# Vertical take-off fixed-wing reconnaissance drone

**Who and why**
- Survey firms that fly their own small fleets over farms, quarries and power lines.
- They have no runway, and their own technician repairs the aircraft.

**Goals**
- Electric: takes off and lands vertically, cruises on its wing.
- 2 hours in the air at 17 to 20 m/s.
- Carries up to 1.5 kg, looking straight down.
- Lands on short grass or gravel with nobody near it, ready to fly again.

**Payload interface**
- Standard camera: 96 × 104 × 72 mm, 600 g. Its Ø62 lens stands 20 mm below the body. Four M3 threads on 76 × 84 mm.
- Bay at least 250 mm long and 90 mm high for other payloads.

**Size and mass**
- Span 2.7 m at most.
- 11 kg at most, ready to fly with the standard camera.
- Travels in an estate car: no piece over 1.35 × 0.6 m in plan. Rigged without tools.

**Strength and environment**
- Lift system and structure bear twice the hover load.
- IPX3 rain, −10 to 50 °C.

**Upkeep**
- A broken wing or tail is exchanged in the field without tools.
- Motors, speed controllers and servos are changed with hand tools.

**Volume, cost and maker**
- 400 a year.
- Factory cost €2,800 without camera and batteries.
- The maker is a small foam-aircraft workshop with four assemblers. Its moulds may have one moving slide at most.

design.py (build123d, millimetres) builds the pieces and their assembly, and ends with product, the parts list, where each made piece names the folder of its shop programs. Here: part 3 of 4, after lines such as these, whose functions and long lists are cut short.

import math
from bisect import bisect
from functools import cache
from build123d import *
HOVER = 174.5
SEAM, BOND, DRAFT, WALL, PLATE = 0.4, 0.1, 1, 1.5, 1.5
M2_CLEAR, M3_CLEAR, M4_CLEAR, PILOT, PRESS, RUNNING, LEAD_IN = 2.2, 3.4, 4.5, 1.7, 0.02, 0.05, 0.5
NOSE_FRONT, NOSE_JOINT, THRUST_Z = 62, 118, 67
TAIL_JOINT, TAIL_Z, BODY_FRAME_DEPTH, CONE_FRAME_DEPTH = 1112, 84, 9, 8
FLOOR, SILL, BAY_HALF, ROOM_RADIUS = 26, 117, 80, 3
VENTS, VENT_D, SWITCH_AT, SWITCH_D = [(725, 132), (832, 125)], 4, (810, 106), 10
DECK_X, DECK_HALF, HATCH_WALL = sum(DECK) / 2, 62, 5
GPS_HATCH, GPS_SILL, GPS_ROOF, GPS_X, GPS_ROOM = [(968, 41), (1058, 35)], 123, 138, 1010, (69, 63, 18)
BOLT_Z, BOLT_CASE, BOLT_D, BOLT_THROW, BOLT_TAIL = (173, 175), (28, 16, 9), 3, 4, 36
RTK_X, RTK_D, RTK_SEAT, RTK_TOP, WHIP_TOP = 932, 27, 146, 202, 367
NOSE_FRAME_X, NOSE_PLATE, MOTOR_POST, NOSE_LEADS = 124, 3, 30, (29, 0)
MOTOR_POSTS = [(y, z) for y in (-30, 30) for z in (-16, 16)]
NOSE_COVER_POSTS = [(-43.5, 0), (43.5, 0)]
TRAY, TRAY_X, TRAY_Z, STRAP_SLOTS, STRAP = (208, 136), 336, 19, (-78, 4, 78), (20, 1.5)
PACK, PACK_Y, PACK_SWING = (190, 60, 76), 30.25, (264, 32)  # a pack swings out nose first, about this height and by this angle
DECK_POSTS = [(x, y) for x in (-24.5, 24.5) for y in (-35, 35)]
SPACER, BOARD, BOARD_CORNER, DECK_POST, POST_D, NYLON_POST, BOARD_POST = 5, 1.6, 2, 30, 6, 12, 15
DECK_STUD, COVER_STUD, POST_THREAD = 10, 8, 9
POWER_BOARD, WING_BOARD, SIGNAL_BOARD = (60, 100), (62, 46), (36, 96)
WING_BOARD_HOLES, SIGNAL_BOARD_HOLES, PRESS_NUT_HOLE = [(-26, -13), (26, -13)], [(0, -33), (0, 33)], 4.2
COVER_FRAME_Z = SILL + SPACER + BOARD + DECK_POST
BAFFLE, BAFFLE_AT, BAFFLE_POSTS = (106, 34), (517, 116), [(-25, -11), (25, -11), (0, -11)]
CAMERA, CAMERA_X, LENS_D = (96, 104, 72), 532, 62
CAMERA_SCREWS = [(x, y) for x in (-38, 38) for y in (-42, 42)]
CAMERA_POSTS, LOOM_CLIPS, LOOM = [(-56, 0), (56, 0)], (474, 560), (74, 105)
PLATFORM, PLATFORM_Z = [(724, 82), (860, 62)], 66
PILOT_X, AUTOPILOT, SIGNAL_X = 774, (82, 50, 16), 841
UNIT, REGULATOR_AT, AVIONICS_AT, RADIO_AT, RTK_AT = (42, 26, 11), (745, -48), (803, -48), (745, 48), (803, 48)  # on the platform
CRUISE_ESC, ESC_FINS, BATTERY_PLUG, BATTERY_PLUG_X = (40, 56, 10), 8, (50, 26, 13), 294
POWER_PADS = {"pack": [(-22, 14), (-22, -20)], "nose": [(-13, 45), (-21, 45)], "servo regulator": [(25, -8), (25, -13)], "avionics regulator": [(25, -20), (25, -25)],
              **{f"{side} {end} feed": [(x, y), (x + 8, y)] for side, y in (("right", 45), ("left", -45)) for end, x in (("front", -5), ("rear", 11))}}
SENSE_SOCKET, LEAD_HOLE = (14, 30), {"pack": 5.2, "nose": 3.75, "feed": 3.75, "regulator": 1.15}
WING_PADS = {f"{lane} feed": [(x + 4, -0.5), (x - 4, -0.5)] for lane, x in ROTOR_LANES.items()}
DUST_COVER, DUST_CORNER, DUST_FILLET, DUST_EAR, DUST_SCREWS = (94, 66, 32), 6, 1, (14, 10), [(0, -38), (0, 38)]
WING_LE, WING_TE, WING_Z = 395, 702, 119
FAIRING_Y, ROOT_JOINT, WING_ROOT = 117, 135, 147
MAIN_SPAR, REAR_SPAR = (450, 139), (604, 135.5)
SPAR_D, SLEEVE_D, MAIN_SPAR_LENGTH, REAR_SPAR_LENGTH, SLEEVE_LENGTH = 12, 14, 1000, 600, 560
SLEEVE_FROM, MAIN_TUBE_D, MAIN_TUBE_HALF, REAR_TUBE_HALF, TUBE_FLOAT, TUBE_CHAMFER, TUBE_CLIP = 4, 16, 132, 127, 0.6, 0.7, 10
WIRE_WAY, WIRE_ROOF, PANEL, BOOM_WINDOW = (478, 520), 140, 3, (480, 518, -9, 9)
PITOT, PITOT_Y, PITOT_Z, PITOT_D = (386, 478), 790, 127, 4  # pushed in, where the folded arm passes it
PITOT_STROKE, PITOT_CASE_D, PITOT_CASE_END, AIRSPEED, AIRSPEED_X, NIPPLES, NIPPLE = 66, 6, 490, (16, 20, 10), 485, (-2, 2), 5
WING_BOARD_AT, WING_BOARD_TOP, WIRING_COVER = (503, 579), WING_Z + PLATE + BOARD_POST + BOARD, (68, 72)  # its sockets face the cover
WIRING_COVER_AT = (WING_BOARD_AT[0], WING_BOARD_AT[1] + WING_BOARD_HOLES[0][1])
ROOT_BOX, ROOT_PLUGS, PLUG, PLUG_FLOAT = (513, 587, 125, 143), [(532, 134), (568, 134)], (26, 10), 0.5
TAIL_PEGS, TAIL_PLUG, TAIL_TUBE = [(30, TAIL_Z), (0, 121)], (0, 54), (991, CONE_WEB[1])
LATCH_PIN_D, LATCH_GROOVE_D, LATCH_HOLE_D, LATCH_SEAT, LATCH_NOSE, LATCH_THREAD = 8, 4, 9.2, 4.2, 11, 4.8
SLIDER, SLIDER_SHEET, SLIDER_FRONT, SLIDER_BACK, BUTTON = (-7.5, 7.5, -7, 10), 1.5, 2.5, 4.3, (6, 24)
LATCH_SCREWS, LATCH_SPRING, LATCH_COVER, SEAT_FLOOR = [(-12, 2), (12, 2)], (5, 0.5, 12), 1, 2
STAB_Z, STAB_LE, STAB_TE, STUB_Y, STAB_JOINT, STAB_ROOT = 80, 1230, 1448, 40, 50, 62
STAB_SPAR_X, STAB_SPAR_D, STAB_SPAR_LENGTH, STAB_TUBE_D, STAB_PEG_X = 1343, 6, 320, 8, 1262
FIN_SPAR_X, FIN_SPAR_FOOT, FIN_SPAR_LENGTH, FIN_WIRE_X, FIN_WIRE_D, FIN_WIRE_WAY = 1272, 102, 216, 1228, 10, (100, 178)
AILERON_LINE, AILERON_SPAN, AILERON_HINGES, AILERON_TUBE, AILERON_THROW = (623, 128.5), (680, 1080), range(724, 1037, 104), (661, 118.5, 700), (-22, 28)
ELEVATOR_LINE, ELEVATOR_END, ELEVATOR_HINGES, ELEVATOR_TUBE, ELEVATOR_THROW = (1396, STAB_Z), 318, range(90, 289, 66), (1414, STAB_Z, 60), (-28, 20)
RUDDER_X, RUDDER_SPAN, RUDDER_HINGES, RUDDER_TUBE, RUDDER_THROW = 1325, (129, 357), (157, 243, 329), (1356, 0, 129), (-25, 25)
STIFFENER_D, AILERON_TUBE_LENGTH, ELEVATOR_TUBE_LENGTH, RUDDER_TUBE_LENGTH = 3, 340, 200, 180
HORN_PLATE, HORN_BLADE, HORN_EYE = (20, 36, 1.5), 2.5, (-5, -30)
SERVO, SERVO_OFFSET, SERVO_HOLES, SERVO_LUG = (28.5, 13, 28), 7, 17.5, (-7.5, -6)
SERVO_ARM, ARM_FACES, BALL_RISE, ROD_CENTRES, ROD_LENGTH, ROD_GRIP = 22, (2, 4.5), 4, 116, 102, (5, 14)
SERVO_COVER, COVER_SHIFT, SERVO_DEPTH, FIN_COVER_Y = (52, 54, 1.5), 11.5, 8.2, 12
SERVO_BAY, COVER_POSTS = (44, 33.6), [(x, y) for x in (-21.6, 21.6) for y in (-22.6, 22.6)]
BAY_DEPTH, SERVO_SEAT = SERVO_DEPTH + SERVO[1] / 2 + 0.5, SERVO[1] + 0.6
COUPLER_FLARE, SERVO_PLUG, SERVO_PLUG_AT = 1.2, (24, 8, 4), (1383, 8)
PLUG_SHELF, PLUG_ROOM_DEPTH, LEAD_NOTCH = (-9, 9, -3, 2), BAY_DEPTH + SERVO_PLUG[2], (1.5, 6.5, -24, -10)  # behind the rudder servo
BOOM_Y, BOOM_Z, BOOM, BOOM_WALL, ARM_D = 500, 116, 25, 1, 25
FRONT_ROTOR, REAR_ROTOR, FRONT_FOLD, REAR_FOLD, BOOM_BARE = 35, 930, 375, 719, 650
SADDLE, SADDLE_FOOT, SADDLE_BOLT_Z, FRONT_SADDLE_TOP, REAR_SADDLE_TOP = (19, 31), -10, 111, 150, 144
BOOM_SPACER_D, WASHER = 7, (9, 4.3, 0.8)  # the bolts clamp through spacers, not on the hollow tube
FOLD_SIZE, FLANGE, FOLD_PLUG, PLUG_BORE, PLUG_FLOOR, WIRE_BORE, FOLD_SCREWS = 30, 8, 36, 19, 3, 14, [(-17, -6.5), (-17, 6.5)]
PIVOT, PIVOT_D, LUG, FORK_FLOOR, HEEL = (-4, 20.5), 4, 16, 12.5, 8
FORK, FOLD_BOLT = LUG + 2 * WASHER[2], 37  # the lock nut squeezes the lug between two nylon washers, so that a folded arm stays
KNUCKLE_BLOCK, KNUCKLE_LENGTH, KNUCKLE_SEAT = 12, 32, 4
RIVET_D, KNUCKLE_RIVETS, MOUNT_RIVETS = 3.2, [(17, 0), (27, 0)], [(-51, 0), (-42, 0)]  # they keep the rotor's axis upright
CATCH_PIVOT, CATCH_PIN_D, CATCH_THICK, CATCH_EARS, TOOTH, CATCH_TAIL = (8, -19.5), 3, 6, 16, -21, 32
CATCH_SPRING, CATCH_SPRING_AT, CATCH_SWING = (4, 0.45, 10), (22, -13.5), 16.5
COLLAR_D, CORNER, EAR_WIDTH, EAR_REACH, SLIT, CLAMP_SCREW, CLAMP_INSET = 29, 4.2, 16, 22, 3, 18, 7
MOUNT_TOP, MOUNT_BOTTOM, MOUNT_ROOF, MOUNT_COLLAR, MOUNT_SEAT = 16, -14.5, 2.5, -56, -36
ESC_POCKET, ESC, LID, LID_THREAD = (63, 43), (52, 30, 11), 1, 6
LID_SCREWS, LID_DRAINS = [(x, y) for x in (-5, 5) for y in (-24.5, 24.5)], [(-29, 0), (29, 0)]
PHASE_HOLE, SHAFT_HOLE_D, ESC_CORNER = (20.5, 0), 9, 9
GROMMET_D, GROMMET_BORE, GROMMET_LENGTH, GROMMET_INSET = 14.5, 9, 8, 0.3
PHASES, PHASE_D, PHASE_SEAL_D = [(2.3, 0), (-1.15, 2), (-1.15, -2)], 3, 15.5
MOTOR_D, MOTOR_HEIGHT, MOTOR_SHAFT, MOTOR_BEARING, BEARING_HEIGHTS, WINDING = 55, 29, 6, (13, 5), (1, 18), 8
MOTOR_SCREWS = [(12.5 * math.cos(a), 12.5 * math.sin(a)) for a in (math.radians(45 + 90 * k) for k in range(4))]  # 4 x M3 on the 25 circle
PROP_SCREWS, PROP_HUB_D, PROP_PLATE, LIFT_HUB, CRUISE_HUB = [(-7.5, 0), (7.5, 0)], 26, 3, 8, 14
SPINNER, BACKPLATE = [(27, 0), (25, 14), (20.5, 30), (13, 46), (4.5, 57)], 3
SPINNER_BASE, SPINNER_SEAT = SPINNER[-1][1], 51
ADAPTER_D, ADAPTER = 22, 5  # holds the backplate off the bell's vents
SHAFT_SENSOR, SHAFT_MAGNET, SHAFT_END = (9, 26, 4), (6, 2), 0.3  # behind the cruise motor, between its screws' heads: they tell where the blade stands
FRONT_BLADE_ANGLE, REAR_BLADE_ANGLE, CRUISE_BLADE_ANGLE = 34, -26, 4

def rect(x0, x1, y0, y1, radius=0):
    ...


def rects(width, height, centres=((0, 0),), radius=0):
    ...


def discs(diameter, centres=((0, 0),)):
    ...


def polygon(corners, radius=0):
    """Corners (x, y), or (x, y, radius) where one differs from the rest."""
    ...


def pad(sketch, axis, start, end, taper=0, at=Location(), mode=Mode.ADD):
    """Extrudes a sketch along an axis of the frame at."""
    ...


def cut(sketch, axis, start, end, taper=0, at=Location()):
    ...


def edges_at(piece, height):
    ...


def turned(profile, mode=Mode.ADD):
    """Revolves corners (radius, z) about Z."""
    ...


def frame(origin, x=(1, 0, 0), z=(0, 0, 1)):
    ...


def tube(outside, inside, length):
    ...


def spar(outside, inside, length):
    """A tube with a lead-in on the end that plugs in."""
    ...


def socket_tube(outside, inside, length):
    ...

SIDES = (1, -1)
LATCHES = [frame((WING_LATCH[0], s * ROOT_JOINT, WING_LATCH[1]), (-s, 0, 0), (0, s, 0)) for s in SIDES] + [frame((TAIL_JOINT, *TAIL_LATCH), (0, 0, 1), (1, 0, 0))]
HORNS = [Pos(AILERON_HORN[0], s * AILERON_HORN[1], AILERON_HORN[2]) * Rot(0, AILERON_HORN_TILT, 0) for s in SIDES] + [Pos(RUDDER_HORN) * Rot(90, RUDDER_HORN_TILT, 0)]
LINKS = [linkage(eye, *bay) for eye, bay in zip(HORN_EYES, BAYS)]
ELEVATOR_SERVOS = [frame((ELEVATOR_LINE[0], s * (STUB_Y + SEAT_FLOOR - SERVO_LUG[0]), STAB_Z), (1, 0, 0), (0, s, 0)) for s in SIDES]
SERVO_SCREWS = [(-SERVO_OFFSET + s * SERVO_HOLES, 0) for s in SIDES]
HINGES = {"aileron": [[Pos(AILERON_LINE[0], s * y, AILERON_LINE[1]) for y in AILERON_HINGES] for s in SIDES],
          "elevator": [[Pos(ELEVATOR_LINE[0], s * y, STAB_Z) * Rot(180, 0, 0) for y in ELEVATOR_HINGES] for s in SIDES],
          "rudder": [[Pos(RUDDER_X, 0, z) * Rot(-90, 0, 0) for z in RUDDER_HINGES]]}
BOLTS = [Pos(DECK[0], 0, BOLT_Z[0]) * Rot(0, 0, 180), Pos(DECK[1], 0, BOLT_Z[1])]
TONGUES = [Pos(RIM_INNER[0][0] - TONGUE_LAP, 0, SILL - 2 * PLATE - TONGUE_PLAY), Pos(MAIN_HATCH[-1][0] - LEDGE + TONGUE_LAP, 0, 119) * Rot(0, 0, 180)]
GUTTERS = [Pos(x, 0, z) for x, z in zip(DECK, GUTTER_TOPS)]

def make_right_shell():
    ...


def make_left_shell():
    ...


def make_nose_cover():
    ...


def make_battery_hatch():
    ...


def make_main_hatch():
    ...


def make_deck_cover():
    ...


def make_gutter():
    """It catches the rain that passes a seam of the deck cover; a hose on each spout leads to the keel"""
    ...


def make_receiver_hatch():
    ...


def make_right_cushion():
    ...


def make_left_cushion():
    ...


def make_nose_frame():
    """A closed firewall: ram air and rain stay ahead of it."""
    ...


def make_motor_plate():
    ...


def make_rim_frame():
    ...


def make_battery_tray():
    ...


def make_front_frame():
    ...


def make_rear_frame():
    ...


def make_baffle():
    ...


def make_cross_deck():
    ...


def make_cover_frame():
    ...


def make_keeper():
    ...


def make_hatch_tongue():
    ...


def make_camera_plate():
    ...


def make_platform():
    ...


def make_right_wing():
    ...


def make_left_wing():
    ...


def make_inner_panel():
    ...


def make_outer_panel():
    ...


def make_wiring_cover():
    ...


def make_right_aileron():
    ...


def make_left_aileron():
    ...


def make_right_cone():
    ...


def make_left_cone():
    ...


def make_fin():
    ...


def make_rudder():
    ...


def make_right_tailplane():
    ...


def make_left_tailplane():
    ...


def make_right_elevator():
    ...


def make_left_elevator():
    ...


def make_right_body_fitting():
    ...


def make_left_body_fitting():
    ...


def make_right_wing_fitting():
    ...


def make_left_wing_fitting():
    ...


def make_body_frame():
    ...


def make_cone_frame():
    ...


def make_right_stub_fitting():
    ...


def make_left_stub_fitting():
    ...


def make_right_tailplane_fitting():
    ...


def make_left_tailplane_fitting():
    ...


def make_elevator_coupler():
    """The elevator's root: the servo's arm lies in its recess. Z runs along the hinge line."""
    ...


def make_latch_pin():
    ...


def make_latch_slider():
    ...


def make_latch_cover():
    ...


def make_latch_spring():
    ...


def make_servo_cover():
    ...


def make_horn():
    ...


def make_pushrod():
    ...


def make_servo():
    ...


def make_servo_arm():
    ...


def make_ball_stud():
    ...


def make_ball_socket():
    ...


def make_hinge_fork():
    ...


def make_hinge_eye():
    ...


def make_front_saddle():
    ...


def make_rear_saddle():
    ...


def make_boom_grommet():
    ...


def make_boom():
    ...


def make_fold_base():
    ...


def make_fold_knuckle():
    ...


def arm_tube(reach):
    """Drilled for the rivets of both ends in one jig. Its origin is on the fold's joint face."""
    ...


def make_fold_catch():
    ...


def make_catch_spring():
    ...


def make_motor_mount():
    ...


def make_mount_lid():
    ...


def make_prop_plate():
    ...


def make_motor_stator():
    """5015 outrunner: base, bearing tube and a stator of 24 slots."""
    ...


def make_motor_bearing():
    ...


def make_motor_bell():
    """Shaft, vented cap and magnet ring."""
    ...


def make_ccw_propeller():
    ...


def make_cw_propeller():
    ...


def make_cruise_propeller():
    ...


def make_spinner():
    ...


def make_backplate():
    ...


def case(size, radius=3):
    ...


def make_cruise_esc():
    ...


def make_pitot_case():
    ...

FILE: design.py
def make_pitot_tube():
    with BuildPart() as probe:
        pad(discs(PITOT_D), "X", *PITOT)
        fillet(probe.edges().sort_by(Axis.X)[0], 1.2)
        cut(discs(1.2), "X", *PITOT)
        for s in SIDES:  # the static holes
            cut(discs(0.8, [(PITOT[0] + 4 * PITOT_D, 0)]), "Y", s * 1.2, s * PITOT_D)
    return probe.part


def make_airspeed_sensor():
    with BuildPart() as unit:
        add(case(AIRSPEED, 1))
        pad(discs(2, [(x, WING_Z + BAY_DEPTH - PITOT_Z) for x in NIPPLES]), "Y", 0, -AIRSPEED[1] / 2 - NIPPLE)
    return unit.part


def make_tube_clip():
    with BuildPart() as clip:
        pad(discs(SLEEVE_D + 1.6) + rects(0.8, 8, [(s * 4, -9) for s in SIDES]), "Y", -TUBE_CLIP / 2, TUBE_CLIP / 2)
        cut(discs(SLEEVE_D), "Y", -TUBE_CLIP, TUBE_CLIP)
    return clip.part


def make_phase_grommet():
    with BuildPart() as grommet:
        pad(discs(PHASE_SEAL_D) - discs(PHASE_D, PHASES), "Z", 0, GROMMET_LENGTH)
    return grommet.part


def make_strap():
    half, web = PACK_Y + PACK[1] / 2, STRAP[1]
    with BuildPart() as strap:
        pad(rect(-half - web, half + web, -PLATE - web, PACK[2] + web, web), "X", -STRAP[0] / 2, STRAP[0] / 2)
        cut(rect(-half, half, -PLATE, PACK[2]), "X", -STRAP[0], STRAP[0])
    return strap.part


def make_cable_clip():
    with BuildPart() as clip:
        pad(rects(12, 11, radius=1), "Z", 0, 1.5)
        pad(rect(-5.5, 5.5, 0, 8.5, 1), "X", -3, 3)
        cut(rect(-4.3, 4.3, 1.5, 7.3, 0.5), "X", -4, 4)
    return clip.part


def make_camera():
    with BuildPart() as camera:
        add(case(CAMERA, 8))
        turned([(0, 0), (LENS_D / 2, 0), (LENS_D / 2, -20), (LENS_D / 2 - 4, -20), (LENS_D / 2 - 6, -16), (0, -18)])
        cut(discs(3, CAMERA_SCREWS), "Z", 0, 6)
    return camera.part


def dust_notch():
    return polygon([(-22, -1), (22, -1), (20, 24, 3), (-20, 24, 3)])


def dust_outline(inset=0):
    return rects(DUST_COVER[0] - 2 * inset, DUST_COVER[1] - 2 * inset, radius=DUST_CORNER - inset)


def make_dust_cover():
    length, width, height = DUST_COVER
    with BuildPart() as cover:
        pad(dust_outline(), "Z", 0, height, 2)
        fillet(edges_at(cover, height), DUST_FILLET + WALL)
        with BuildSketch() as flange:  # both ears blend into it
            add([dust_outline(-WALL), rects(DUST_EAR[0], width + 2 * DUST_EAR[1], radius=5)])
            fillet([v for v in flange.vertices() if abs(v.X) < DUST_EAR[0] and abs(v.Y) < width / 2 + 2 * WALL], DUST_FILLET + WALL)
        extrude(amount=PLATE)
        fillet(cover.faces().filter_by(Plane.XY).sort_by(Axis.Z)[1].inner_wires()[0].edges(), DUST_FILLET)
        cut(dust_outline(WALL), "Z", 0, height - WALL, 2)
        fillet(edges_at(cover, height - WALL), DUST_FILLET)
        cut(dust_notch(), "X", 30, length)
        cut(discs(M3_CLEAR, DUST_SCREWS), "Z", 0, PLATE)
    return cover.part


def board(size, holes, leads=()):
    with BuildPart() as laminate:
        pad(rects(*size, radius=BOARD_CORNER), "Z", 0, BOARD)
        cut(discs(3.2, holes), "Z", 0, BOARD)
        for name, pads in leads:
            cut(discs(LEAD_HOLE[name.split()[-1]], pads), "Z", 0, BOARD)
    return laminate.part


def make_power_board():
    return board(POWER_BOARD, DECK_POSTS, POWER_PADS.items())


def make_wing_board():
    return board(WING_BOARD, WING_BOARD_HOLES, WING_PADS.items())


def make_signal_board():
    return board(SIGNAL_BOARD, SIGNAL_BOARD_HOLES)


def make_socket(depth):
    with BuildPart() as socket:
        pad(rects(*PLUG, radius=1.5), "Z", -depth - 5, -1)
        pad(rects(PLUG[0] + 4, PLUG[1] + 4, radius=2.5), "Z", -depth - 1.5, -depth)
        cut(polygon([(-11.5, 3.7), (11.5, 3.7), (10, -3.7), (-10, -3.7)], 1), "Z", -8, 0)
        chamfer(socket.faces().sort_by(Axis.Z)[-1].inner_wires()[0].edges(), LEAD_IN)
    return socket.part


def make_plug(depth):
    with BuildPart() as plug:
        pad(rects(*PLUG, radius=1.5), "Z", -0.7, depth + 5)
        pad(rects(PLUG[0] + 4, PLUG[1] + 4, radius=2.5), "Z", depth, depth + 1.5)
        pad(polygon([(-11.4, 3.65), (11.4, 3.65), (9.95, -3.65), (-9.95, -3.65)], 1), "Z", -7.5, 0)
        chamfer(plug.edges().group_by(Axis.Z)[0], LEAD_IN)
    return plug.part


def make_whip_antenna():
    top = WHIP_TOP - COVER_FRAME_Z - PLATE
    with BuildPart() as antenna:
        turned([(0, -9), (3.15, -9), (3.15, 0), (6.5, 0), (6.5, 95), (2.4, top, 1.5), (0, top)])
    return antenna.part


def make_rtk_antenna():
    with BuildPart() as antenna:
        turned([(0, -10), (4, -10), (4, 0), (RTK_D / 2, 0), (RTK_D / 2 - 0.5, RTK_TOP - RTK_SEAT, 3), (0, RTK_TOP - RTK_SEAT)])
    return antenna.part


def make_safety_switch():
    with BuildPart() as switch:
        turned([(0, 0), (SWITCH_D / 2, 0), (SWITCH_D / 2, 18), (3.5, 18), (3.5, 20.5, 1.5), (0, 20.5)])
    return switch.part

def make_bolt_case():
    length, width, height = BOLT_CASE
    with BuildPart() as housing:
        pad(rect(0.9, length + 0.9, -width / 2, width / 2, 1.5), "Z", -height / 2, height / 2)
        cut(discs(BOLT_D + 0.1), "X", 0, BOLT_TAIL)
        cut(rect(10, 14 + BOLT_THROW, -1.1, 1.1), "Z", 0, height)
    return housing.part


def make_hatch_bolt():
    with BuildPart() as bolt:
        pad(discs(BOLT_D), "X", 0.6 - BOLT_THROW, BOLT_TAIL)
        chamfer(bolt.edges().sort_by(Axis.X)[0], 0.8)
        pad(rect(10, 14, -1, 1), "Z", 0, 10)
    return bolt.part


# ---- Standard parts
def hexagon(flats):
    with BuildSketch() as sketch:
        RegularPolygon(flats / 2, 6, major_radius=False)
    return sketch.sketch


@cache
def cap_screw(d, length):
    head = {3: 5.5, 4: 7}[d]
    with BuildPart() as screw:
        turned([(0, -length), (d / 2, -length), (d / 2, 0), (head / 2, 0), (head / 2, 0.9 * d), (head / 2 - 0.1 * d, d), (0, d)])
        cut(hexagon({3: 2.5, 4: 3}[d]), "Z", 0.45 * d, d)
    return screw.part


@cache
def button_screw(d, length):
    head, high = {2.5: (4.7, 1.4), 3: (5.7, 1.65)}[d]
    with BuildPart() as screw:
        turned([(0, -length), (d / 2, -length), (d / 2, 0), (head / 2, 0), (head / 2, 0.25), (0.45 * head, 0.4 * high), (0.22 * head, high), (0, high)])
        cut(hexagon(d - 1), "Z", 0.4 * high, high)
    return screw.part


@cache
def tapping_screw():
    with BuildPart() as screw:
        turned([(0, -6.5), (0.2, -6.5), (1.1, -4.7), (1.1, 0), (2.1, 0), (2.1, 1.1), (1.4, 1.8), (0, 1.8)])
        cut(rects(2.2, 0.5) + rects(0.5, 2.2), "Z", 0.9, 2)
    return screw.part


@cache
def nut(d, flats, height):
    with BuildPart() as piece:
        pad(hexagon(flats), "Z", 0, height)
        cut(discs(d), "Z", 0, height)
    return piece.part


def stud_post(length, stud):
    with BuildPart() as post:
        pad(hexagon(5.5), "Z", 0, length)
        pad(discs(3), "Z", 0, -stud)
        cut(discs(3), "Z", length, length - POST_THREAD)
    return post.part


def make_press_nut():
    with BuildPart() as piece:
        turned([(1.5, -1.4), (PRESS_NUT_HOLE / 2 + PRESS, -1.4), (PRESS_NUT_HOLE / 2 + PRESS, 0), (2.8, 0), (2.8, 1.5), (1.5, 1.5)])
    return piece.part


def make_rivet():
    shank, grip = RIVET_D / 2, (COLLAR_D - ARM_D) / 2 + 1.1
    with BuildPart() as rivet:
        turned([(0.9, 1), (2, 0.9), (3.2, 0.3), (3.2, 0), (shank, 0), (shank, -grip), (2.2, -grip - 0.12), (2.2, -grip - 1.4), (shank, -grip - 2.2), (0.9, -grip - 2.2)])
    return rivet.part


def dowel(d, length):
    with BuildPart() as pin:
        pad(discs(d), "Z", 0, length)
        chamfer(pin.edges().filter_by(GeomType.CIRCLE), d / 10)
    return pin.part


if __name__ == "__main__":
    AIR = Pos(0, 0, HOVER) * Rot(0, 0, -90)
    FLIP, ALONG_X, UPRIGHT = Rot(180, 0, 0), Plane.YZ.location, Plane.XZ.location
    UP, DOWN, FORE, AFT, RIGHT, LEFT = (0, 0, 1), (0, 0, -1), (-1, 0, 0), (1, 0, 0), (0, 1, 0), (0, -1, 0)

    def copies(piece, places):
        return [AIR * at * piece for at in places]

    def spanwise(x, y, z):
        """Z points out along the span."""
        return frame((x, y, z), (-math.copysign(1, y), 0, 0), (0, y, 0))

    def pattern(places, holes, z, turn=Location()):
        return [at * Pos(x, y, z) * turn for at in places for x, y in holes]

    # The corners: front right, front left, rear right, rear left
    corners = [(way, fold, rotor, s, s * angle) for way, fold, rotor, angle in ((-1, FRONT_FOLD, FRONT_ROTOR, FRONT_BLADE_ANGLE), (1, REAR_FOLD, REAR_ROTOR, REAR_BLADE_ANGLE)) for s in SIDES]
    folds = [frame((fold, s * BOOM_Y, BOOM_Z), (way, 0, 0), (0, 0, way * s)) for way, fold, _, s, _ in corners]
    mounts = [frame((rotor, s * BOOM_Y, BOOM_Z), (way, 0, 0)) for way, _, rotor, s, _ in corners]
    pivots = [Pos((at * Pos(*PIVOT)).position) for at in folds]
    motors = [at * Pos(0, 0, MOUNT_TOP) for at in mounts]
    bells = [at * Rot(0, 0, corner[-1]) for at, corner in zip(motors, corners)]
    hubs = [at * Pos(0, 0, MOTOR_HEIGHT) for at in bells]
    nose_motor = frame((SPINNER_BASE + ADAPTER + MOTOR_HEIGHT, 0, THRUST_Z), RIGHT, FORE)
    nose_bell = nose_motor * Rot(0, 0, 90 + CRUISE_BLADE_ANGLE)
    nose_hub = nose_bell * Pos(0, 0, MOTOR_HEIGHT + ADAPTER)
    saddles = [Pos(x, s * BOOM_Y, BOOM_Z) for x in (MAIN_SPAR[0], REAR_SPAR[0]) for s in SIDES]
    deck, tray, camera, platform = Pos(DECK_X, 0, SILL), Pos(TRAY_X, 0, TRAY_Z + PLATE), Pos(CAMERA_X, 0, FLOOR), Pos(0, 0, PLATFORM_Z)
    walls = [Pos(0, y, 0) * UPRIGHT for y in (BAY_HALF, PLATE - BAY_HALF)]
    baffle_posts = [spanwise(BAFFLE_AT[0] + x, s * BAY_HALF, BAFFLE_AT[1] + z) for s in SIDES for x, z in BAFFLE_POSTS]
    covers, firewall = [link["cover"] for link in LINKS], Pos(NOSE_FRAME_X, 0, THRUST_Z) * ALONG_X
    bolts = [at * Pos(0, 0, SADDLE_BOLT_Z - BOOM_Z) * Rot(-90, 0, 0) for at in saddles]
    signal_top, power_top = PLATFORM_Z + BOARD_POST + BOARD, SILL + SPACER + BOARD
    wing_boards = [frame((WING_BOARD_AT[0], s * WING_BOARD_AT[1], WING_BOARD_TOP), (-s, 0, 0), DOWN) for s in SIDES]
    pitots = [frame((0, s * PITOT_Y, PITOT_Z), AFT, (0, 0, s)) for s in SIDES]
    sensors = [frame((AIRSPEED_X, at.position.Y, WING_Z + BAY_DEPTH), (-s, 0, 0), DOWN) for at, s in zip(covers, SIDES)]
    signal, pilot = platform * Pos(SIGNAL_X, 0, 0), platform * Pos(PILOT_X, 0, 0)
    root_plugs = [spanwise(x, s * ROOT_JOINT, z) for s in SIDES for x, z in ROOT_PLUGS]
    tail_plug = Pos(TAIL_JOINT, *TAIL_PLUG) * ALONG_X
    rudder_plug = covers[2] * Pos(0, PLUG_SHELF[3] + SERVO_PLUG[1] / 2, BAY_DEPTH)
    servos = [link["servo"] for link in LINKS] + ELEVATOR_SERVOS
    balls = [at for link in LINKS for at in link["balls"]]
    hinges = [at for kind in HINGES.values() for row in kind for at in row]
    reaches = [abs(rotor - fold) for _, fold, rotor, _, _ in corners[::2]]
    stab_tube, tail_sleeve, switch_y = 2 * (STAB_JOINT - 1), TAIL_JOINT - 1 - TAIL_TUBE[0], -63

    assembly = Compound(children=[
        AIR * make_right_shell(),  # Right fuselage shell-1
        AIR * make_left_shell(),  # Left fuselage shell-1
        AIR * make_nose_cover(),  # Nose cover-1
        AIR * make_battery_hatch(),  # Battery hatch-1
        AIR * make_deck_cover(),  # Deck cover-1
        AIR * make_main_hatch(),  # Main hatch-1
        AIR * make_receiver_hatch(),  # Receiver hatch-1
        AIR * make_right_cushion(),  # Right cushion-1
        AIR * make_left_cushion(),  # Left cushion-1
        AIR * firewall * make_nose_frame(),  # Nose frame-1
        AIR * Pos(0, 0, SILL - PLATE) * make_rim_frame(),  # Rim frame-1
        AIR * tray * Pos(0, 0, -PLATE) * make_battery_tray(),  # Battery tray-1
        *copies(make_front_frame(), walls),  # Front frame
        *copies(make_rear_frame(), walls),  # Rear frame
        *copies(make_baffle(), [at * Pos(*BAFFLE_AT) for at in walls]),  # Baffle
        AIR * deck * Pos(0, 0, -PLATE) * make_cross_deck(),  # Cross deck-1
        AIR * Pos(DECK_X, 0, COVER_FRAME_Z) * make_cover_frame(),  # Cover frame-1
        *copies(make_keeper(), [at * Pos(-SEAM - PLATE, 0, 0) * ALONG_X for at in BOLTS]),  # Keeper
        *copies(make_hatch_tongue(), TONGUES),  # Hatch tongue
        *copies(make_bolt_case(), BOLTS),  # Hatch latch case
        *copies(make_hatch_bolt(), BOLTS),  # Hatch latch bolt
        *copies(make_gutter(), GUTTERS),  # Gutter
        AIR * Pos(MAIN_SPAR[0], MAIN_TUBE_HALF, MAIN_SPAR[1]) * UPRIGHT * socket_tube(MAIN_TUBE_D, SLEEVE_D + BOND, 2 * MAIN_TUBE_HALF),  # Main cross tube-1
        AIR * Pos(REAR_SPAR[0], REAR_TUBE_HALF, REAR_SPAR[1]) * UPRIGHT * socket_tube(SLEEVE_D, SPAR_D + BOND, 2 * REAR_TUBE_HALF),  # Rear cross tube-1
        *copies(make_tube_clip(), [Pos(REAR_SPAR[0], s * (BAY_HALF - PLATE - TUBE_CLIP / 2), REAR_SPAR[1]) for s in SIDES]),  # Tube clip
        AIR * make_right_body_fitting(),  # Right body fitting-1
        AIR * make_left_body_fitting(),  # Left body fitting-1
        AIR * make_body_frame(),  # Body frame-1
        AIR * Pos(TAIL_TUBE[0], 0, TAIL_Z) * ALONG_X * socket_tube(SLEEVE_D, SPAR_D + BOND, tail_sleeve),  # Tail sleeve-1
        *copies(make_latch_slider(), [at * Pos(0, 0, BOND - SLIDER_BACK) for at in LATCHES]),  # Latch slider
        *copies(make_latch_spring(), [at * Pos(0, SLIDER[2], -(SLIDER_FRONT + SLIDER_BACK) / 2) * UPRIGHT for at in LATCHES]),  # Latch spring
        *copies(make_latch_cover(), [at * Pos(0, 0, -SLIDER_FRONT) for at in LATCHES]),  # Latch cover
        *copies(tapping_screw(), pattern(LATCHES, LATCH_SCREWS, LATCH_COVER - SLIDER_FRONT)),  # Latch cover screw
        *copies(make_latch_pin(), LATCHES),  # Latch pin
        *copies(button_screw(3, 6), [at * Pos(0, 0, LATCH_SEAT + SEAT_FLOOR) for at in LATCHES]),  # Latch pin screw, thread lock
        *copies(make_socket(ROOT_JOINT - FAIRING_Y), root_plugs),  # Root socket
        *copies(make_plug(WING_ROOT - ROOT_JOINT), root_plugs),  # Root plug
        AIR * tail_plug * make_socket(BODY_FRAME_DEPTH),  # Tail socket-1
        AIR * tail_plug * make_plug(CONE_FRAME_DEPTH),  # Tail plug-1

        *copies(case(PACK), [tray * Pos(0, s * PACK_Y, 0) for s in SIDES]),  # Battery
        *copies(make_strap(), [tray * Pos(x, 0, 0) for x in STRAP_SLOTS[:2]]),  # Strap
        *copies(case(BATTERY_PLUG, 2), [Pos(BATTERY_PLUG_X, s * PACK_Y, TRAY_Z + PLATE + PACK[2]) for s in SIDES]),  # Power plug
        AIR * deck * Pos(0, 0, SPACER) * make_power_board(),  # Power board-1
        *copies(tube(POST_D, 3.2, SPACER), pattern([deck], DECK_POSTS, 0)),  # Spacer
        *copies(stud_post(DECK_POST, DECK_STUD), pattern([deck], DECK_POSTS, SPACER + BOARD)),  # Deck post
        *copies(make_press_nut(), pattern([deck], DECK_POSTS, -PLATE, FLIP) + pattern([pilot], DUST_SCREWS, -PLATE, FLIP)),  # Press nut
        *copies(button_screw(3, 8), pattern([deck], DECK_POSTS, COVER_FRAME_Z + PLATE - SILL)),  # Deck cover screw, nylon patch
        AIR * Pos(DECK_X, 0, COVER_FRAME_Z + PLATE) * make_whip_antenna(),  # Telemetry antenna-1
        AIR * Pos(DECK_X, 0, COVER_FRAME_Z) * FLIP * nut(6.3, 8, 2),  # Antenna nut-1
        AIR * Pos(RTK_X, 0, RTK_SEAT) * make_rtk_antenna(),  # RTK antenna-1
        AIR * Pos(GPS_X, 0, GPS_SILL - GPS_ROOM[2]) * case((54, 54, 14), 20),  # Satellite receiver-1
        AIR * camera * make_camera_plate(),  # Camera plate-1
        AIR * camera * Pos(0, 0, PLATE) * make_camera(),  # Camera-1
        *copies(button_screw(3, 6), pattern([camera], CAMERA_SCREWS, 0, FLIP)),  # Camera screw, nylon patch
        AIR * platform * Pos(0, 0, -PLATE) * make_platform(),  # Platform-1
        AIR * pilot * case(AUTOPILOT, 5),  # Flight controller-1
        AIR * pilot * make_dust_cover(),  # Dust cover-1
        *copies(button_screw(3, 8), pattern([pilot], DUST_SCREWS, PLATE)),  # Dust cover screw, nylon patch
        AIR * signal * Pos(0, 0, BOARD_POST) * make_signal_board(),  # Signal board-1
        AIR * platform * Pos(*REGULATOR_AT) * case(UNIT),  # Regulator-1
        AIR * platform * Pos(*AVIONICS_AT) * case(UNIT),  # Avionics regulator-1
        AIR * platform * Pos(*RADIO_AT) * case(UNIT),  # Telemetry radio-1
        AIR * platform * Pos(*RTK_AT) * case(UNIT),  # RTK module-1
        AIR * pilot * Pos(0, 0, DUST_COVER[2]) * case(UNIT),  # Radio receiver-1
        AIR * spanwise(SWITCH_AT[0], switch_y, SWITCH_AT[1]) * make_safety_switch(),  # Safety switch-1
        *copies(tube(POST_D, 3, NYLON_POST), pattern(covers, COVER_POSTS, SERVO_COVER[2]) + baffle_posts + pattern([camera], CAMERA_POSTS, -NYLON_POST)
                + pattern([firewall], NOSE_COVER_POSTS, -NYLON_POST)),  # Nylon post
        *copies(tube(POST_D, 3, BOARD_POST), pattern(wing_boards, WING_BOARD_HOLES, -BOARD_POST) + pattern([signal], SIGNAL_BOARD_HOLES, 0)),  # Board post
        *copies(button_screw(3, 8), pattern(covers, COVER_POSTS, 0, FLIP) + [at * Pos(0, 0, -PLATE) * FLIP for at in baffle_posts] + pattern([camera], CAMERA_POSTS, PLATE)
                + pattern([signal], SIGNAL_BOARD_HOLES, -PLATE, FLIP) + pattern([signal], SIGNAL_BOARD_HOLES, BOARD_POST + BOARD)),  # Post screw
        *copies(button_screw(3, 10), pattern([firewall], NOSE_COVER_POSTS, NOSE_PLATE)),  # Nose cover screw
        *copies(make_cable_clip(), [spanwise(x, s * (BAY_HALF - PLATE), LOOM[1]) * FLIP for s in SIDES for x in LOOM_CLIPS]),  # Cable clip

        AIR * nose_motor * Pos(0, 0, -NOSE_PLATE) * make_motor_plate(),  # Motor plate-1
        *copies(nut(3, 5.5, MOTOR_POST), pattern([nose_motor], MOTOR_POSTS, -NOSE_PLATE - MOTOR_POST)),  # Motor post
        *copies(button_screw(3, 8), pattern([nose_motor], MOTOR_POSTS, 0) + pattern([nose_motor], MOTOR_POSTS, -2 * NOSE_PLATE - MOTOR_POST, FLIP)),  # Motor post screw, nylon patch
        AIR * frame((NOSE_FRAME_X, 0, THRUST_Z - 4), RIGHT, FORE) * make_cruise_esc(),  # Cruise ESC-1
        AIR * nose_motor * make_motor_stator(),  # Cruise motor stator-1
        *copies(make_motor_bearing(), [nose_motor * Pos(0, 0, z) for z in BEARING_HEIGHTS]),  # Cruise motor bearing
        AIR * nose_bell * make_motor_bell(),  # Cruise motor bell-1
        AIR * nose_bell * Pos(0, 0, SHAFT_END - SHAFT_MAGNET[1]) * tube(SHAFT_MAGNET[0], 0, SHAFT_MAGNET[1]),  # Shaft magnet-1
        AIR * nose_motor * Pos(0, 0, -NOSE_PLATE) * FLIP * case(SHAFT_SENSOR, 1),  # Shaft sensor-1
        AIR * nose_hub * make_backplate(),  # Spinner backplate-1
        AIR * nose_hub * Pos(0, 0, BACKPLATE) * make_cruise_propeller(),  # Cruise propeller-1
        *copies(button_screw(3, 30), pattern([nose_hub], PROP_SCREWS, BACKPLATE + CRUISE_HUB + PROP_PLATE)),  # Cruise hub screw, thread lock
        AIR * nose_hub * make_spinner(),  # Spinner-1
        AIR * nose_hub * Pos(0, 0, SPINNER_SEAT) * cap_screw(3, 35),  # Spinner screw, thread lock-1

        AIR * make_right_wing(),  # Right wing-1
        AIR * make_left_wing(),  # Left wing-1
        AIR * make_right_aileron(),  # Right aileron-1
        AIR * make_left_aileron(),  # Left aileron-1
        AIR * make_right_wing_fitting(),  # Right root fitting-1
        AIR * make_left_wing_fitting(),  # Left root fitting-1
        *copies(spar(SPAR_D, SPAR_D - 2, MAIN_SPAR_LENGTH), [spanwise(MAIN_SPAR[0], s, MAIN_SPAR[1]) for s in SIDES]),  # Main spar
        *copies(spar(SPAR_D, SPAR_D - 2, REAR_SPAR_LENGTH), [spanwise(REAR_SPAR[0], s, REAR_SPAR[1]) for s in SIDES]),  # Rear spar
        *copies(spar(SLEEVE_D, SPAR_D + BOND, SLEEVE_LENGTH), [spanwise(MAIN_SPAR[0], s * SLEEVE_FROM, MAIN_SPAR[1]) for s in SIDES]),  # Spar sleeve
        *copies(make_inner_panel(), [Pos(0, 0, WING_Z), Pos(0, 0, WING_Z + PANEL) * FLIP]),  # Inner bay cover
        *copies(make_outer_panel(), [Pos(0, 0, WING_Z), Pos(0, 0, WING_Z + PANEL) * FLIP]),  # Outer bay cover
        *copies(make_wing_board(), wing_boards),  # Junction board
        *copies(stud_post(BOARD_POST, COVER_STUD), pattern(wing_boards, WING_BOARD_HOLES, BOARD)),  # Cover post
        *copies(make_wiring_cover(), [Pos(WIRING_COVER_AT[0], s * WIRING_COVER_AT[1], WING_Z) for s in SIDES]),  # Wiring cover
        *copies(button_screw(3, 8), pattern(wing_boards, WING_BOARD_HOLES, BOARD + BOARD_POST + PLATE)),  # Wiring cover screw
        *copies(make_pitot_case(), pitots),  # Pitot case
        *copies(make_pitot_tube(), pitots),  # Pitot tube
        *copies(make_airspeed_sensor(), sensors),  # Airspeed sensor

        *copies(make_boom(), [Pos(0, s * BOOM_Y, BOOM_Z) for s in SIDES]),  # Boom
        *copies(make_boom_grommet(), [Pos(0, s * BOOM_Y, BOOM_Z + BOOM / 2) for s in SIDES]),  # Boom grommet
        *copies(make_front_saddle(), saddles[:2]),  # Front saddle
        *copies(make_rear_saddle(), saddles[2:]),  # Rear saddle
        *copies(cap_screw(4, 40), [at * Pos(0, 0, SADDLE[1] / 2 + WASHER[2]) for at in bolts]),  # Boom bolt
        *copies(nut(4, 7, 5), [at * FLIP * Pos(0, 0, SADDLE[1] / 2 + WASHER[2]) for at in bolts]),  # Boom nut
        *copies(tube(*WASHER), [at * turn * Pos(0, 0, SADDLE[1] / 2) for turn in (Location(), FLIP) for at in bolts]),  # Boom washer
        *copies(tube(BOOM_SPACER_D, WASHER[1], BOOM), [at * Pos(0, 0, -BOOM / 2) for at in bolts]),  # Boom spacer
        *copies(make_fold_base(), folds),  # Fold base
        *copies(button_screw(3, 5), pattern([at * turn for at in folds for turn in (Location(), FLIP)], FOLD_SCREWS, BOOM / 2)),  # Fold screw, thread lock
        *copies(tube(GROMMET_D, GROMMET_BORE, GROMMET_LENGTH), pattern(folds, [(-GROMMET_INSET - GROMMET_LENGTH, 0)], 0, ALONG_X) + pattern(mounts, [(MOUNT_SEAT, 0)], 0, ALONG_X)
                + pattern(folds, [(GROMMET_INSET, 0)], 0, ALONG_X) + pattern([firewall], [NOSE_LEADS], 0)),  # Cable sleeve
        *copies(make_phase_grommet(), pattern([*motors, nose_motor], [PHASE_HOLE], -GROMMET_LENGTH)),  # Phase grommet
        *copies(make_fold_knuckle(), folds),  # Fold knuckle
        *copies(cap_screw(PIVOT_D, FOLD_BOLT), [at * Pos(0, 0, FOLD_SIZE / 2) for at in pivots]),  # Fold bolt
        *copies(nut(PIVOT_D, 7, 5), [at * FLIP * Pos(0, 0, FOLD_SIZE / 2) for at in pivots]),  # Fold nut
        *copies(tube(*WASHER), [at * turn * Pos(0, 0, LUG / 2) for at in pivots for turn in (Location(), FLIP)]),  # Friction washer
        *copies(make_fold_catch(), [at * Pos(0, 0, -CATCH_THICK / 2) for at in folds]),  # Fold catch
        *copies(dowel(CATCH_PIN_D, CATCH_EARS), pattern(folds, [CATCH_PIVOT], -CATCH_EARS / 2)),  # Catch pin
        *copies(make_catch_spring(), pattern(folds, [CATCH_SPRING_AT], 0, UPRIGHT)),  # Catch spring
        *copies(arm_tube(reaches[0]), folds[:2]),  # Front arm
        *copies(arm_tube(reaches[1]), folds[2:]),  # Rear arm
        *copies(make_motor_mount(), mounts),  # Motor mount
        *copies(button_screw(3, 16), pattern(mounts, [(MOUNT_COLLAR + CLAMP_INSET, EAR_WIDTH / 2)], -CLAMP_SCREW, Rot(-90, 0, 0))),  # Clamp screw, thread lock
        *copies(make_rivet(), pattern([at * turn for at in folds for turn in (Location(), FLIP)], KNUCKLE_RIVETS, COLLAR_D / 2) + pattern(mounts, MOUNT_RIVETS, COLLAR_D / 2)),  # Arm rivet
        *copies(make_mount_lid(), [at * Pos(0, 0, MOUNT_BOTTOM - LID) for at in mounts]),  # Mount lid
        *copies(button_screw(2.5, 6), pattern(mounts, LID_SCREWS, MOUNT_BOTTOM - LID, FLIP)),  # Lid screw, thread lock
        *copies(case(ESC), [at * Pos(0, 0, MOUNT_BOTTOM) for at in mounts]),  # Lift ESC
        *copies(make_motor_stator(), motors),  # Lift motor stator
        *copies(make_motor_bearing(), [at * Pos(0, 0, z) for at in motors for z in BEARING_HEIGHTS]),  # Lift motor bearing
        *copies(make_motor_bell(), bells),  # Lift motor bell
        *copies(button_screw(3, 8), pattern(motors, MOTOR_SCREWS, -MOUNT_ROOF, FLIP) + pattern([nose_motor], MOTOR_SCREWS, -NOSE_PLATE, FLIP)),  # Motor screw, thread lock
        *copies(make_ccw_propeller(), hubs[::3]),  # CCW propeller
        *copies(make_cw_propeller(), hubs[1:3]),  # CW propeller
        *copies(make_prop_plate(), [at * Pos(0, 0, LIFT_HUB) for at in hubs] + [nose_hub * Pos(0, 0, BACKPLATE + CRUISE_HUB)]),  # Hub plate
        *copies(button_screw(3, 16), pattern(hubs, PROP_SCREWS, LIFT_HUB + PROP_PLATE)),  # Hub screw, thread lock

        AIR * make_right_cone(),  # Right tail cone-1
        AIR * make_left_cone(),  # Left tail cone-1
        AIR * make_cone_frame(),  # Cone frame-1
        AIR * Pos(TAIL_TUBE[0], 0, TAIL_Z) * ALONG_X * spar(SPAR_D, SPAR_D - 2, TAIL_TUBE[1] - TAIL_TUBE[0]),  # Tail tube-1
        AIR * make_fin(),  # Fin-1
        AIR * Pos(FIN_SPAR_X, 0, FIN_SPAR_FOOT) * tube(STAB_SPAR_D, 0, FIN_SPAR_LENGTH),  # Fin spar-1
        AIR * make_rudder(),  # Rudder-1
        AIR * make_right_stub_fitting(),  # Right stub fitting-1
        AIR * make_left_stub_fitting(),  # Left stub fitting-1
        AIR * Pos(STAB_SPAR_X, stab_tube / 2, STAB_Z) * UPRIGHT * socket_tube(STAB_TUBE_D, STAB_SPAR_D + BOND, stab_tube),  # Tailplane tube-1
        AIR * make_right_tailplane(),  # Right tailplane-1
        AIR * make_left_tailplane(),  # Left tailplane-1
        AIR * make_right_tailplane_fitting(),  # Right tailplane fitting-1
        AIR * make_left_tailplane_fitting(),  # Left tailplane fitting-1
        *copies(spar(STAB_SPAR_D, STAB_SPAR_D - 2, STAB_SPAR_LENGTH), [spanwise(STAB_SPAR_X, s, STAB_Z) for s in SIDES]),  # Tailplane spar
        AIR * make_right_elevator(),  # Right elevator-1
        AIR * make_left_elevator(),  # Left elevator-1
        *copies(make_elevator_coupler(), [at * Pos(0, 0, 1) for at in ELEVATOR_SERVOS]),  # Elevator coupler
        *copies(case(SERVO_PLUG, 0.6), [Pos(SERVO_PLUG_AT[0], s * SERVO_PLUG_AT[1], STAB_Z - SERVO_SEAT / 2) for s in SIDES] + [rudder_plug]),  # Servo plug

        *copies(tube(STIFFENER_D, 2, AILERON_TUBE_LENGTH), [spanwise(AILERON_TUBE[0], s * AILERON_TUBE[2], AILERON_TUBE[1]) for s in SIDES]),  # Aileron stiffener
        *copies(tube(STIFFENER_D, 2, ELEVATOR_TUBE_LENGTH), [spanwise(ELEVATOR_TUBE[0], s * ELEVATOR_TUBE[2], STAB_Z) for s in SIDES]),  # Elevator stiffener
        AIR * Pos(RUDDER_TUBE) * tube(STIFFENER_D, 0, RUDDER_TUBE_LENGTH),  # Rudder stiffener-1
        *copies(make_hinge_fork(), hinges),  # Hinge fork
        *copies(make_hinge_eye(), hinges),  # Hinge eye
        *copies(make_servo(), servos),  # Servo
        *copies(make_servo_arm(), [link["arm"] for link in LINKS] + ELEVATOR_SERVOS),  # Servo arm
        *copies(tapping_screw(), pattern(servos, SERVO_SCREWS, SERVO_LUG[1])),  # Servo screw
        *copies(make_servo_cover(), covers),  # Servo cover
        *copies(make_horn(), HORNS),  # Horn
        *copies(make_ball_stud(), balls),  # Ball stud
        *copies(make_ball_socket(), balls),  # Ball socket
        *copies(nut(2, 4, 1.6), [at * Pos(0, 0, -BALL_RISE - HORN_BLADE) * FLIP for at in balls]),  # Ball nut, thread lock
        *copies(make_pushrod(), [at * Pos((ROD_CENTRES - ROD_LENGTH) / 2, 0, 0) for at in balls[::2]]),  # Pushrod
    ])

    def point(at):
        return [round(v, 3) for v in (AIR * (at if isinstance(at, Location) else Pos(*at))).position]

    def way(direction, at=Location()):
        return [round(v, 5) for v in ((AIR * at * Pos(*direction)).position - (AIR * at).position).normalized()]

    def named(piece, *numbers):
        return [f"{piece}-{n}" for n in numbers or (1,)]

    def nth(piece, n, each):
        """The n-th set of copies."""
        return named(piece, *range((n - 1) * each + 1, n * each + 1))

    def each(n, *kinds):
        return [f"{kind}-{n}" for kind in kinds]

    # ---- Pieces
    WHITE, BLACK, CARBON, ANODISED = "#d9dcea plastic", "black plastic", "#1b1b1e plastic", "#17171a anodised"

    def thread(male, d, start, end):
        return {"male": male, "d": d, "pitch": {2: 0.4, 2.5: 0.45, 3: 0.5, 4: 0.7, 6.3: 0.7}[d], "from": list(start), "to": list(end)}

    def tapped(holes, start, end, d=3):
        return [thread(False, d, (x, y, start), (x, y, end)) for x, y in holes]

    def made(material, finish, *names, **more):
        return {name: {"folder": name.lower().replace(" ", "_"), "material": material, "finish": finish, **more} for name in names}

    def bought(what, grams, material="ABS", finish=BLACK, **more):  # a unit goes by the material of its case
        return {"bought": what, "grams": grams, "material": material, "finish": finish, **more}

    def carbon(outside, inside, length, work=""):
        size = f"tube {outside} x {inside:g}" if inside else f"rod {outside}"
        return bought(f"carbon fibre {size} x {length}{work}", round(math.pi / 4 * (outside ** 2 - inside ** 2) * length * 1.55e-3, 1), "carbon fibre", CARBON)

    def standard(size, *names):
        return {name: {"bought": size, "material": "stainless steel 304", "finish": "blackened steel"} for name in names}

    servo_name, hinge_name = "digital metal-gear servo 17 g, 5 V, 0.3 N m, with potentiometer", "pinned nylon hinge 25 x 9"
    link_name, latch_name = "M2 ball link with 4.8 ball stud", "sprung canopy latch 28 x 16"
    pitot_name = "retractable pitot-static tube 4 x 92, 66 stroke, latching in and out, with two hoses"
    pieces = {
        **made("foam", WHITE, *[f"{side} {kind}" for side in ("Right", "Left") for kind in ("fuselage shell", "wing", "aileron", "tail cone", "tailplane", "elevator")],
               "Nose cover", "Battery hatch", "Deck cover", "Main hatch", "Receiver hatch", "Inner bay cover", "Outer bay cover", "Fin", "Rudder"),
        **made("foam", "black rubber", "Right cushion", "Left cushion"),  # EVA
        **made("PC", BLACK, "Nose frame", "Rim frame", "Front frame", "Rear frame", "Baffle", "Cross deck", "Cover frame", "Keeper", "Hatch tongue", "Camera plate", "Platform", "Wiring cover"),
        **made("PC", "light grey plastic", "Battery tray"),
        **made("PA6", BLACK, *[f"{side} {kind} fitting" for side in ("Right", "Left") for kind in ("body", "root", "stub", "tailplane")],
               "Body frame", "Cone frame", "Elevator coupler", "Servo cover", "Horn"),
        **made("ABS", "white plastic", "Dust cover", "Gutter"),
        **made("stainless steel 304", "blackened steel", "Latch slider"),
        **made("stainless steel 304", "stainless steel", "Latch cover", "Latch spring", "Catch spring"),
        **made("stainless steel 303", "stainless steel", "Latch pin"),
        **made("stainless steel 304", "stainless steel", "Pushrod"),
        **made("aluminium 6061-T6", ANODISED, "Motor plate", "Front saddle", "Rear saddle", "Fold base", "Fold knuckle", "Fold catch", "Motor mount", "Mount lid", "Hub plate"),
        **made("FR4", "green plastic", "Power board", "Signal board", "Junction board"),
        **{name: carbon(*size, ", chamfered") for name, size in {
            "Main cross tube": (MAIN_TUBE_D, SLEEVE_D + BOND, 2 * MAIN_TUBE_HALF), "Rear cross tube": (SLEEVE_D, SPAR_D + BOND, 2 * REAR_TUBE_HALF),
            "Main spar": (SPAR_D, SPAR_D - 2, MAIN_SPAR_LENGTH), "Rear spar": (SPAR_D, SPAR_D - 2, REAR_SPAR_LENGTH), "Spar sleeve": (SLEEVE_D, SPAR_D + BOND, SLEEVE_LENGTH),
            "Tail sleeve": (SLEEVE_D, SPAR_D + BOND, tail_sleeve), "Tail tube": (SPAR_D, SPAR_D - 2, TAIL_TUBE[1] - TAIL_TUBE[0]),
            "Tailplane tube": (STAB_TUBE_D, STAB_SPAR_D + BOND, stab_tube), "Tailplane spar": (STAB_SPAR_D, STAB_SPAR_D - 2, STAB_SPAR_LENGTH)}.items()},

        **{name: carbon(ARM_D, ARM_D - 2, reach + MOUNT_SEAT - KNUCKLE_SEAT, ", drilled") for name, reach in zip(("Front arm", "Rear arm"), reaches)},
        "Fin spar": carbon(STAB_SPAR_D, 0, FIN_SPAR_LENGTH),
        "Aileron stiffener": carbon(STIFFENER_D, 2, AILERON_TUBE_LENGTH), "Elevator stiffener": carbon(STIFFENER_D, 2, ELEVATOR_TUBE_LENGTH),
        "Rudder stiffener": carbon(STIFFENER_D, 0, RUDDER_TUBE_LENGTH),
        "Boom": bought("square carbon fibre tube 25 x 1, cut and drilled", 47, "carbon fibre", CARBON),
        **{f"{kind} motor {part}": bought(f"5015 brushless outrunner motor {speed} KV, 12S 44.4 V, {watts} W, sensorless", grams, material, finish, threads=threads)
           for kind, speed, watts in (("Lift", 170, 1700), ("Cruise", 210, 2000))
           for part, grams, material, finish, threads in (("stator", 135, "aluminium 6061-T6", ANODISED, tapped(MOTOR_SCREWS, 0, 6)), ("bearing", 3, "stainless steel 420", "steel", []),
                                                          ("bell", 79, "aluminium 6061-T6", ANODISED, tapped(PROP_SCREWS, MOTOR_HEIGHT, 23.5)))},
        "CCW propeller": bought("carbon propeller 20 x 7 inch, CCW", 40, "carbon fibre", CARBON),
        "CW propeller": bought("carbon propeller 20 x 7 inch, CW", 40, "carbon fibre", CARBON),
        "Cruise propeller": bought("carbon propeller 19 x 13 inch", 60, "carbon fibre", "#333336 plastic"),
        "Spinner": bought("aluminium spinner cone 54, two blades", 28, "aluminium 6061-T6", "chrome"),
        "Spinner backplate": bought("aluminium spinner backplate 54 with propeller adapter", 21, "aluminium 6061-T6", "aluminium"),
        "Lift ESC": bought("brushless speed controller 12S 40 A, coated, with XT60 plug", 33),
        "Cruise ESC": bought("field-oriented brushless speed controller 12S 60 A with encoder input and position hold, potted, with heat sink, supply current limit set to 45 A", 66, "aluminium 6061-T6", ANODISED),
        "Shaft sensor": bought("sealed magnetic shaft encoder 26 x 9 x 4, with plug lead", 2),
        "Shaft magnet": bought("diametric magnet 6 x 2 in a non-magnetic cup", 0.4, "stainless steel 303", "steel"),
        "Battery": bought("LiPo battery 6S 22.2 V 16 Ah 355 Wh, with balance lead", 1950, finish="dark grey plastic"),
        "Strap": bought("hook-and-loop strap 20 x 500", 10, "fabric", "black rubber"),
        "Power plug": bought("QS8-S anti-spark connector pair, 120 A, 250 A peak", 38, "PA6"),
        "Flight controller": bought("autopilot 5 V with inertial sensors and barometer, on its damping pad", 40),
        "Regulator": bought("step-down regulator 12S to 5 V 10 A", 24), "Telemetry radio": bought("telemetry radio 900 MHz 5 V 1 W", 18),
        "Avionics regulator": bought("step-down regulator 12S to 5.3 V 3 A", 10),
        "RTK module": bought("RTK/PPK module 5 V", 18), "Radio receiver": bought("SBUS radio receiver 5 V", 12),
        "Satellite receiver": bought("GNSS receiver with compass 5 V", 32),
        "Telemetry antenna": bought("900 MHz whip antenna with SMA bulkhead", 20, "TPE", threads=[thread(True, 6.3, (0, 0, 0), (0, 0, -9))]),
        "Antenna nut": bought("SMA nut 1/4-36", 0.5, "brass C360", "brass", threads=tapped([(0, 0)], 0, 2, 6.3)),
        "RTK antenna": bought("helical GNSS antenna 27 x 56, SMA", 19, "ASA"),
        "Safety switch": bought("autopilot safety push switch with lamp", 3, "PC", "light grey plastic"),
        "Camera": bought("mapping camera with lens, 5 V", 600, "aluminium 6061-T6", "dark grey paint", threads=tapped(CAMERA_SCREWS, 0, 6)),
        "Pitot case": bought(pitot_name, 3, "PA6"), "Pitot tube": bought(pitot_name, 2.5, "aluminium 6061-T6", "aluminium"),
        "Airspeed sensor": bought("I2C airspeed sensor 5 V, two addresses", 4),
        "Root socket": bought("keyed blind-mate socket, 2 x 40 A and 5 signal contacts", 7, "PA6"), "Root plug": bought("keyed blind-mate plug, 2 x 40 A and 5 signal contacts", 7, "PA6"),
        "Tail socket": bought("keyed 9-pin socket, gold-plated", 5, "PA6"), "Tail plug": bought("keyed 9-pin plug, gold-plated", 5, "PA6"),
        "Servo": bought(servo_name, 16), "Servo arm": bought(servo_name, 1, "PA6-GF30"),
        "Servo plug": bought("locking 3-pin servo connector pair, 3 A", 1, "PA6"),
        "Hinge fork": bought(hinge_name, 0.25, "PA6", "grey plastic"), "Hinge eye": bought(hinge_name, 0.2, "PA6", "grey plastic"),
        "Ball stud": bought(link_name, 0.7, "stainless steel 303", "steel", threads=[thread(True, 2, (0, 0, -BALL_RISE), (0, 0, -BALL_RISE - 5.5))]),
        "Ball socket": bought(link_name, 0.3, "PA6", threads=[thread(False, 2, (ROD_GRIP[1], 0, 0), (ROD_GRIP[0], 0, 0))]),
        "Hatch latch case": bought(latch_name, 3, "PA6", "grey plastic"), "Hatch latch bolt": bought(latch_name, 2, "stainless steel 303", "steel"),
        "Cable sleeve": bought("silicone cable sleeve 14.5 x 9 x 8", 0.9, "silicone", "black rubber"),
        "Phase grommet": bought("silicone sealing insert 15.5 x 8 for three 3 mm leads", 1.5, "silicone", "black rubber"),
        "Boom grommet": bought("oval silicone grommet 38 x 18 for a 1 mm wall", 0.6, "silicone", "black rubber"),
        "Tube clip": bought("spring band clip 14 x 10", 3, "stainless steel 304", "stainless steel"),
        "Spacer": bought("nylon spacer 6 x 3.2 x 5", 0.1, "PA6"),
        "Nylon post": bought("nylon standoff M3 x 12", 0.3, "PA6", threads=tapped([(0, 0)], 0, NYLON_POST)),
        "Board post": bought("nylon standoff M3 x 15", 0.4, "PA6", threads=tapped([(0, 0)], 0, BOARD_POST)),
        "Boom spacer": bought("aluminium spacer 7 x 4.3 x 25", 1.6, "aluminium 6061-T6", ANODISED), "Cable clip": bought("self-adhesive nylon cable clip 12 x 11", 0.4, "PA6"),
        "Fold bolt": bought("fitted socket bolt M4 x 37, ground shank 4 x 29", 4.4, "stainless steel 304", "blackened steel", threads=[thread(True, 4, (0, 0, 1 - FOLD_SIZE), (0, 0, -FOLD_BOLT))]),
        "Friction washer": {"bought": "NYLON M4", "material": "PA6", "finish": BLACK},
        "Arm rivet": bought("stainless blind rivet 3.2 x 6", 0.4, "stainless steel 304", "blackened steel", set=True),
        "Press nut": bought("knurled broaching nut M3 for plastic sheet", 0.3, "stainless steel 303", "steel", threads=tapped([(0, 0)], -1.4, 1.5)),
        **{name: bought(f"{what} standoff M3 x {length}, with a stud of {stud}", grams, material, finish,
                        threads=[thread(True, 3, (0, 0, 0), (0, 0, -stud)), *tapped([(0, 0)], length, length - POST_THREAD)])
           for name, what, length, stud, grams, material, finish in (("Deck post", "aluminium", DECK_POST, DECK_STUD, 2.1, "aluminium 6061-T6", ANODISED),
                                                                     ("Cover post", "nylon", BOARD_POST, COVER_STUD, 0.4, "PA6", BLACK))},
        "Motor post": bought(f"aluminium standoff M3 x {MOTOR_POST}", 1.6, "aluminium 6061-T6", ANODISED, threads=tapped([(0, 0)], 0, MOTOR_POST)),
        **standard("ISO7380 M3x6", "Latch pin screw, thread lock", "Camera screw, nylon patch"), **standard("ISO7380 M3x5", "Fold screw, thread lock"), **standard("ISO7380 M3x10", "Nose cover screw"),
        **standard("ISO7380 M3x8", "Deck cover screw, nylon patch", "Dust cover screw, nylon patch", "Motor post screw, nylon patch", "Motor screw, thread lock", "Post screw", "Wiring cover screw"),
        **standard("ISO7380 M3x16", "Clamp screw, thread lock", "Hub screw, thread lock"), **standard("ISO7380 M3x30", "Cruise hub screw, thread lock"),
        **standard("ISO7380 M2.5x6", "Lid screw, thread lock"), **standard("ISO4762 M3x35", "Spinner screw, thread lock"), **standard("ISO4762 M4x40", "Boom bolt"),
        **standard("TAPPING 2.2x6.5", "Latch cover screw", "Servo screw"),
        **standard("ISO4032 M2", "Ball nut, thread lock"), **standard("ISO10511 M4", "Boom nut", "Fold nut"),
        **standard("ISO2338 3x16", "Catch pin"), **standard("ISO7089 M4", "Boom washer"),
    }

    bodies, joins, joints, stops, loops, springs, drives, cables = {"fuselage": []}, [], [], [], [], [], [], []

    def join(kind, host, *others):
        joins.extend([other, host, kind] for other in others)

    def joint(name, kind, on, members, at, axis=UP, **more):
        bodies[name] = members
        joints.append({"name": name, "type": kind, "on": on, "moves": name, "at": point(at), "axis": way(axis, at), **more})

    def put(names, direction=None, travel=60, at=Location()):
        return {"put": [names] if isinstance(names, str) else names, **({"from": way(direction, at), "travel": travel} if direction else {})}

    def put_along(names, *moves):
        return {"put": names, "path": [[y, -x, z] for x, y, z in moves]}

    def group(name, steps, direction, travel, at=Location()):
        return [{"group": name, "steps": steps}, put("@" + name, direction, travel, at)]

    # ---- Fuselage
    shells = ["Right fuselage shell-1", "Left fuselage shell-1"]
    join("glue", *shells)
    for n, (side, shell) in enumerate(zip(("Right", "Left"), shells), 1):
        join("glue", shell, *each(1, f"{side} cushion", "Nose frame", "Rim frame", "Battery tray", "Platform", f"{side} body fitting", "Body frame", "Tail sleeve", "Main cross tube"),
             *each(n, "Front frame", "Rear frame"), *nth("Nylon post", n + 4, 3), *named("Nylon post", 19, 20), *named("Gutter", 1, 2))
        join("glue", f"Baffle-{n}", *nth("Cable clip", n, 2))
        join("glue", f"Front frame-{n}", "Cross deck-1")
        join("glue", f"{side} body fitting-1", *nth("Root socket", n, 2), "Main cross tube-1")
        join("rests", shell, "Rear cross tube-1")
        join("clamp", "Rear cross tube-1", f"Tube clip-{n}")  # the clips keep it between the rear frames; pinched open, they let it out to open the payload bay
        join("rests", shell, "Receiver hatch-1")  # its spigot is a push fit in the two shells together
        join("tie", f"Strap-{n}", *named("Battery", 1, 2))
        join("rests", "Battery tray-1", f"Battery-{n}")  # the straps run through the tray's slots and draw the packs down
        join("rests", f"Battery-{n}", f"Power plug-{n}")  # it hangs on its four stiff leads
    join("glue", shells[0], "RTK antenna-1", "Satellite receiver-1")  # on foam tape that peels off
    join("glue", shells[1], "Safety switch-1")
    join("glue", "Body frame-1", "Tail socket-1", "Tail sleeve-1")
    join("glue", "Nose frame-1", "Cruise ESC-1")  # on heat-proof acrylic tape, its fins in the cooling air
    join("glue", "Platform-1", *each(1, "Flight controller", "Regulator", "Avionics regulator", "Telemetry radio", "RTK module"))  # on foam tape
    join("glue", "Dust cover-1", "Radio receiver-1")  # on foam tape
    join("press", "Cross deck-1", *nth("Press nut", 1, 4))
    join("press", "Platform-1", *named("Press nut", 5, 6))
    join("glue", "Deck cover-1", "Cover frame-1", *named("Keeper", 1, 2))
    join("glue", "Nose cover-1", *named("Nylon post", 21, 22))
    join("press", "Motor plate-1", "Phase grommet-5")
    join("glue", "Motor plate-1", "Shaft sensor-1")
    join("glue", "Cruise motor bell-1", "Shaft magnet-1")
    join("press", "Nose frame-1", "Cable sleeve-13")
    for n, (hatch, at) in enumerate(zip(("Battery hatch", "Main hatch"), BOLTS), 1):
        join("glue", f"{hatch}-1", *each(n, "Hatch tongue", "Hatch latch case"))
        for shell in shells:
            join("rests", shell, f"{hatch}-1")  # tongue and bolt hold it; it tilts and lifts off as in the order
        joint(f"{hatch.lower()} bolt", "slide", "fuselage", [f"Hatch latch bolt-{n}"], at * Pos(8, 0, 0), AFT, range=[0, BOLT_THROW])  # its spring is inside the bought latch

    joint("cruise propeller", "hinge", "fuselage", [*each(1, "Cruise motor bell", "Shaft magnet", "Spinner backplate", "Cruise propeller", "Spinner", "Spinner screw, thread lock"), "Hub plate-5", *named("Cruise hub screw, thread lock", 1, 2)],
          nose_motor * Pos(0, 0, MOTOR_HEIGHT / 2))
    # The speed is the unloaded one. Under this propeller the controller's limits (45 A from the packs, 60 A in the motor) hold it to 2,000 W, about 7,100 rpm
    drives.append({"joint": "cruise propeller", "by": each(1, "Cruise motor stator", "Cruise motor bell"), "rated": 1.2, "peak": 2.7, "speed": 9320 * 6})
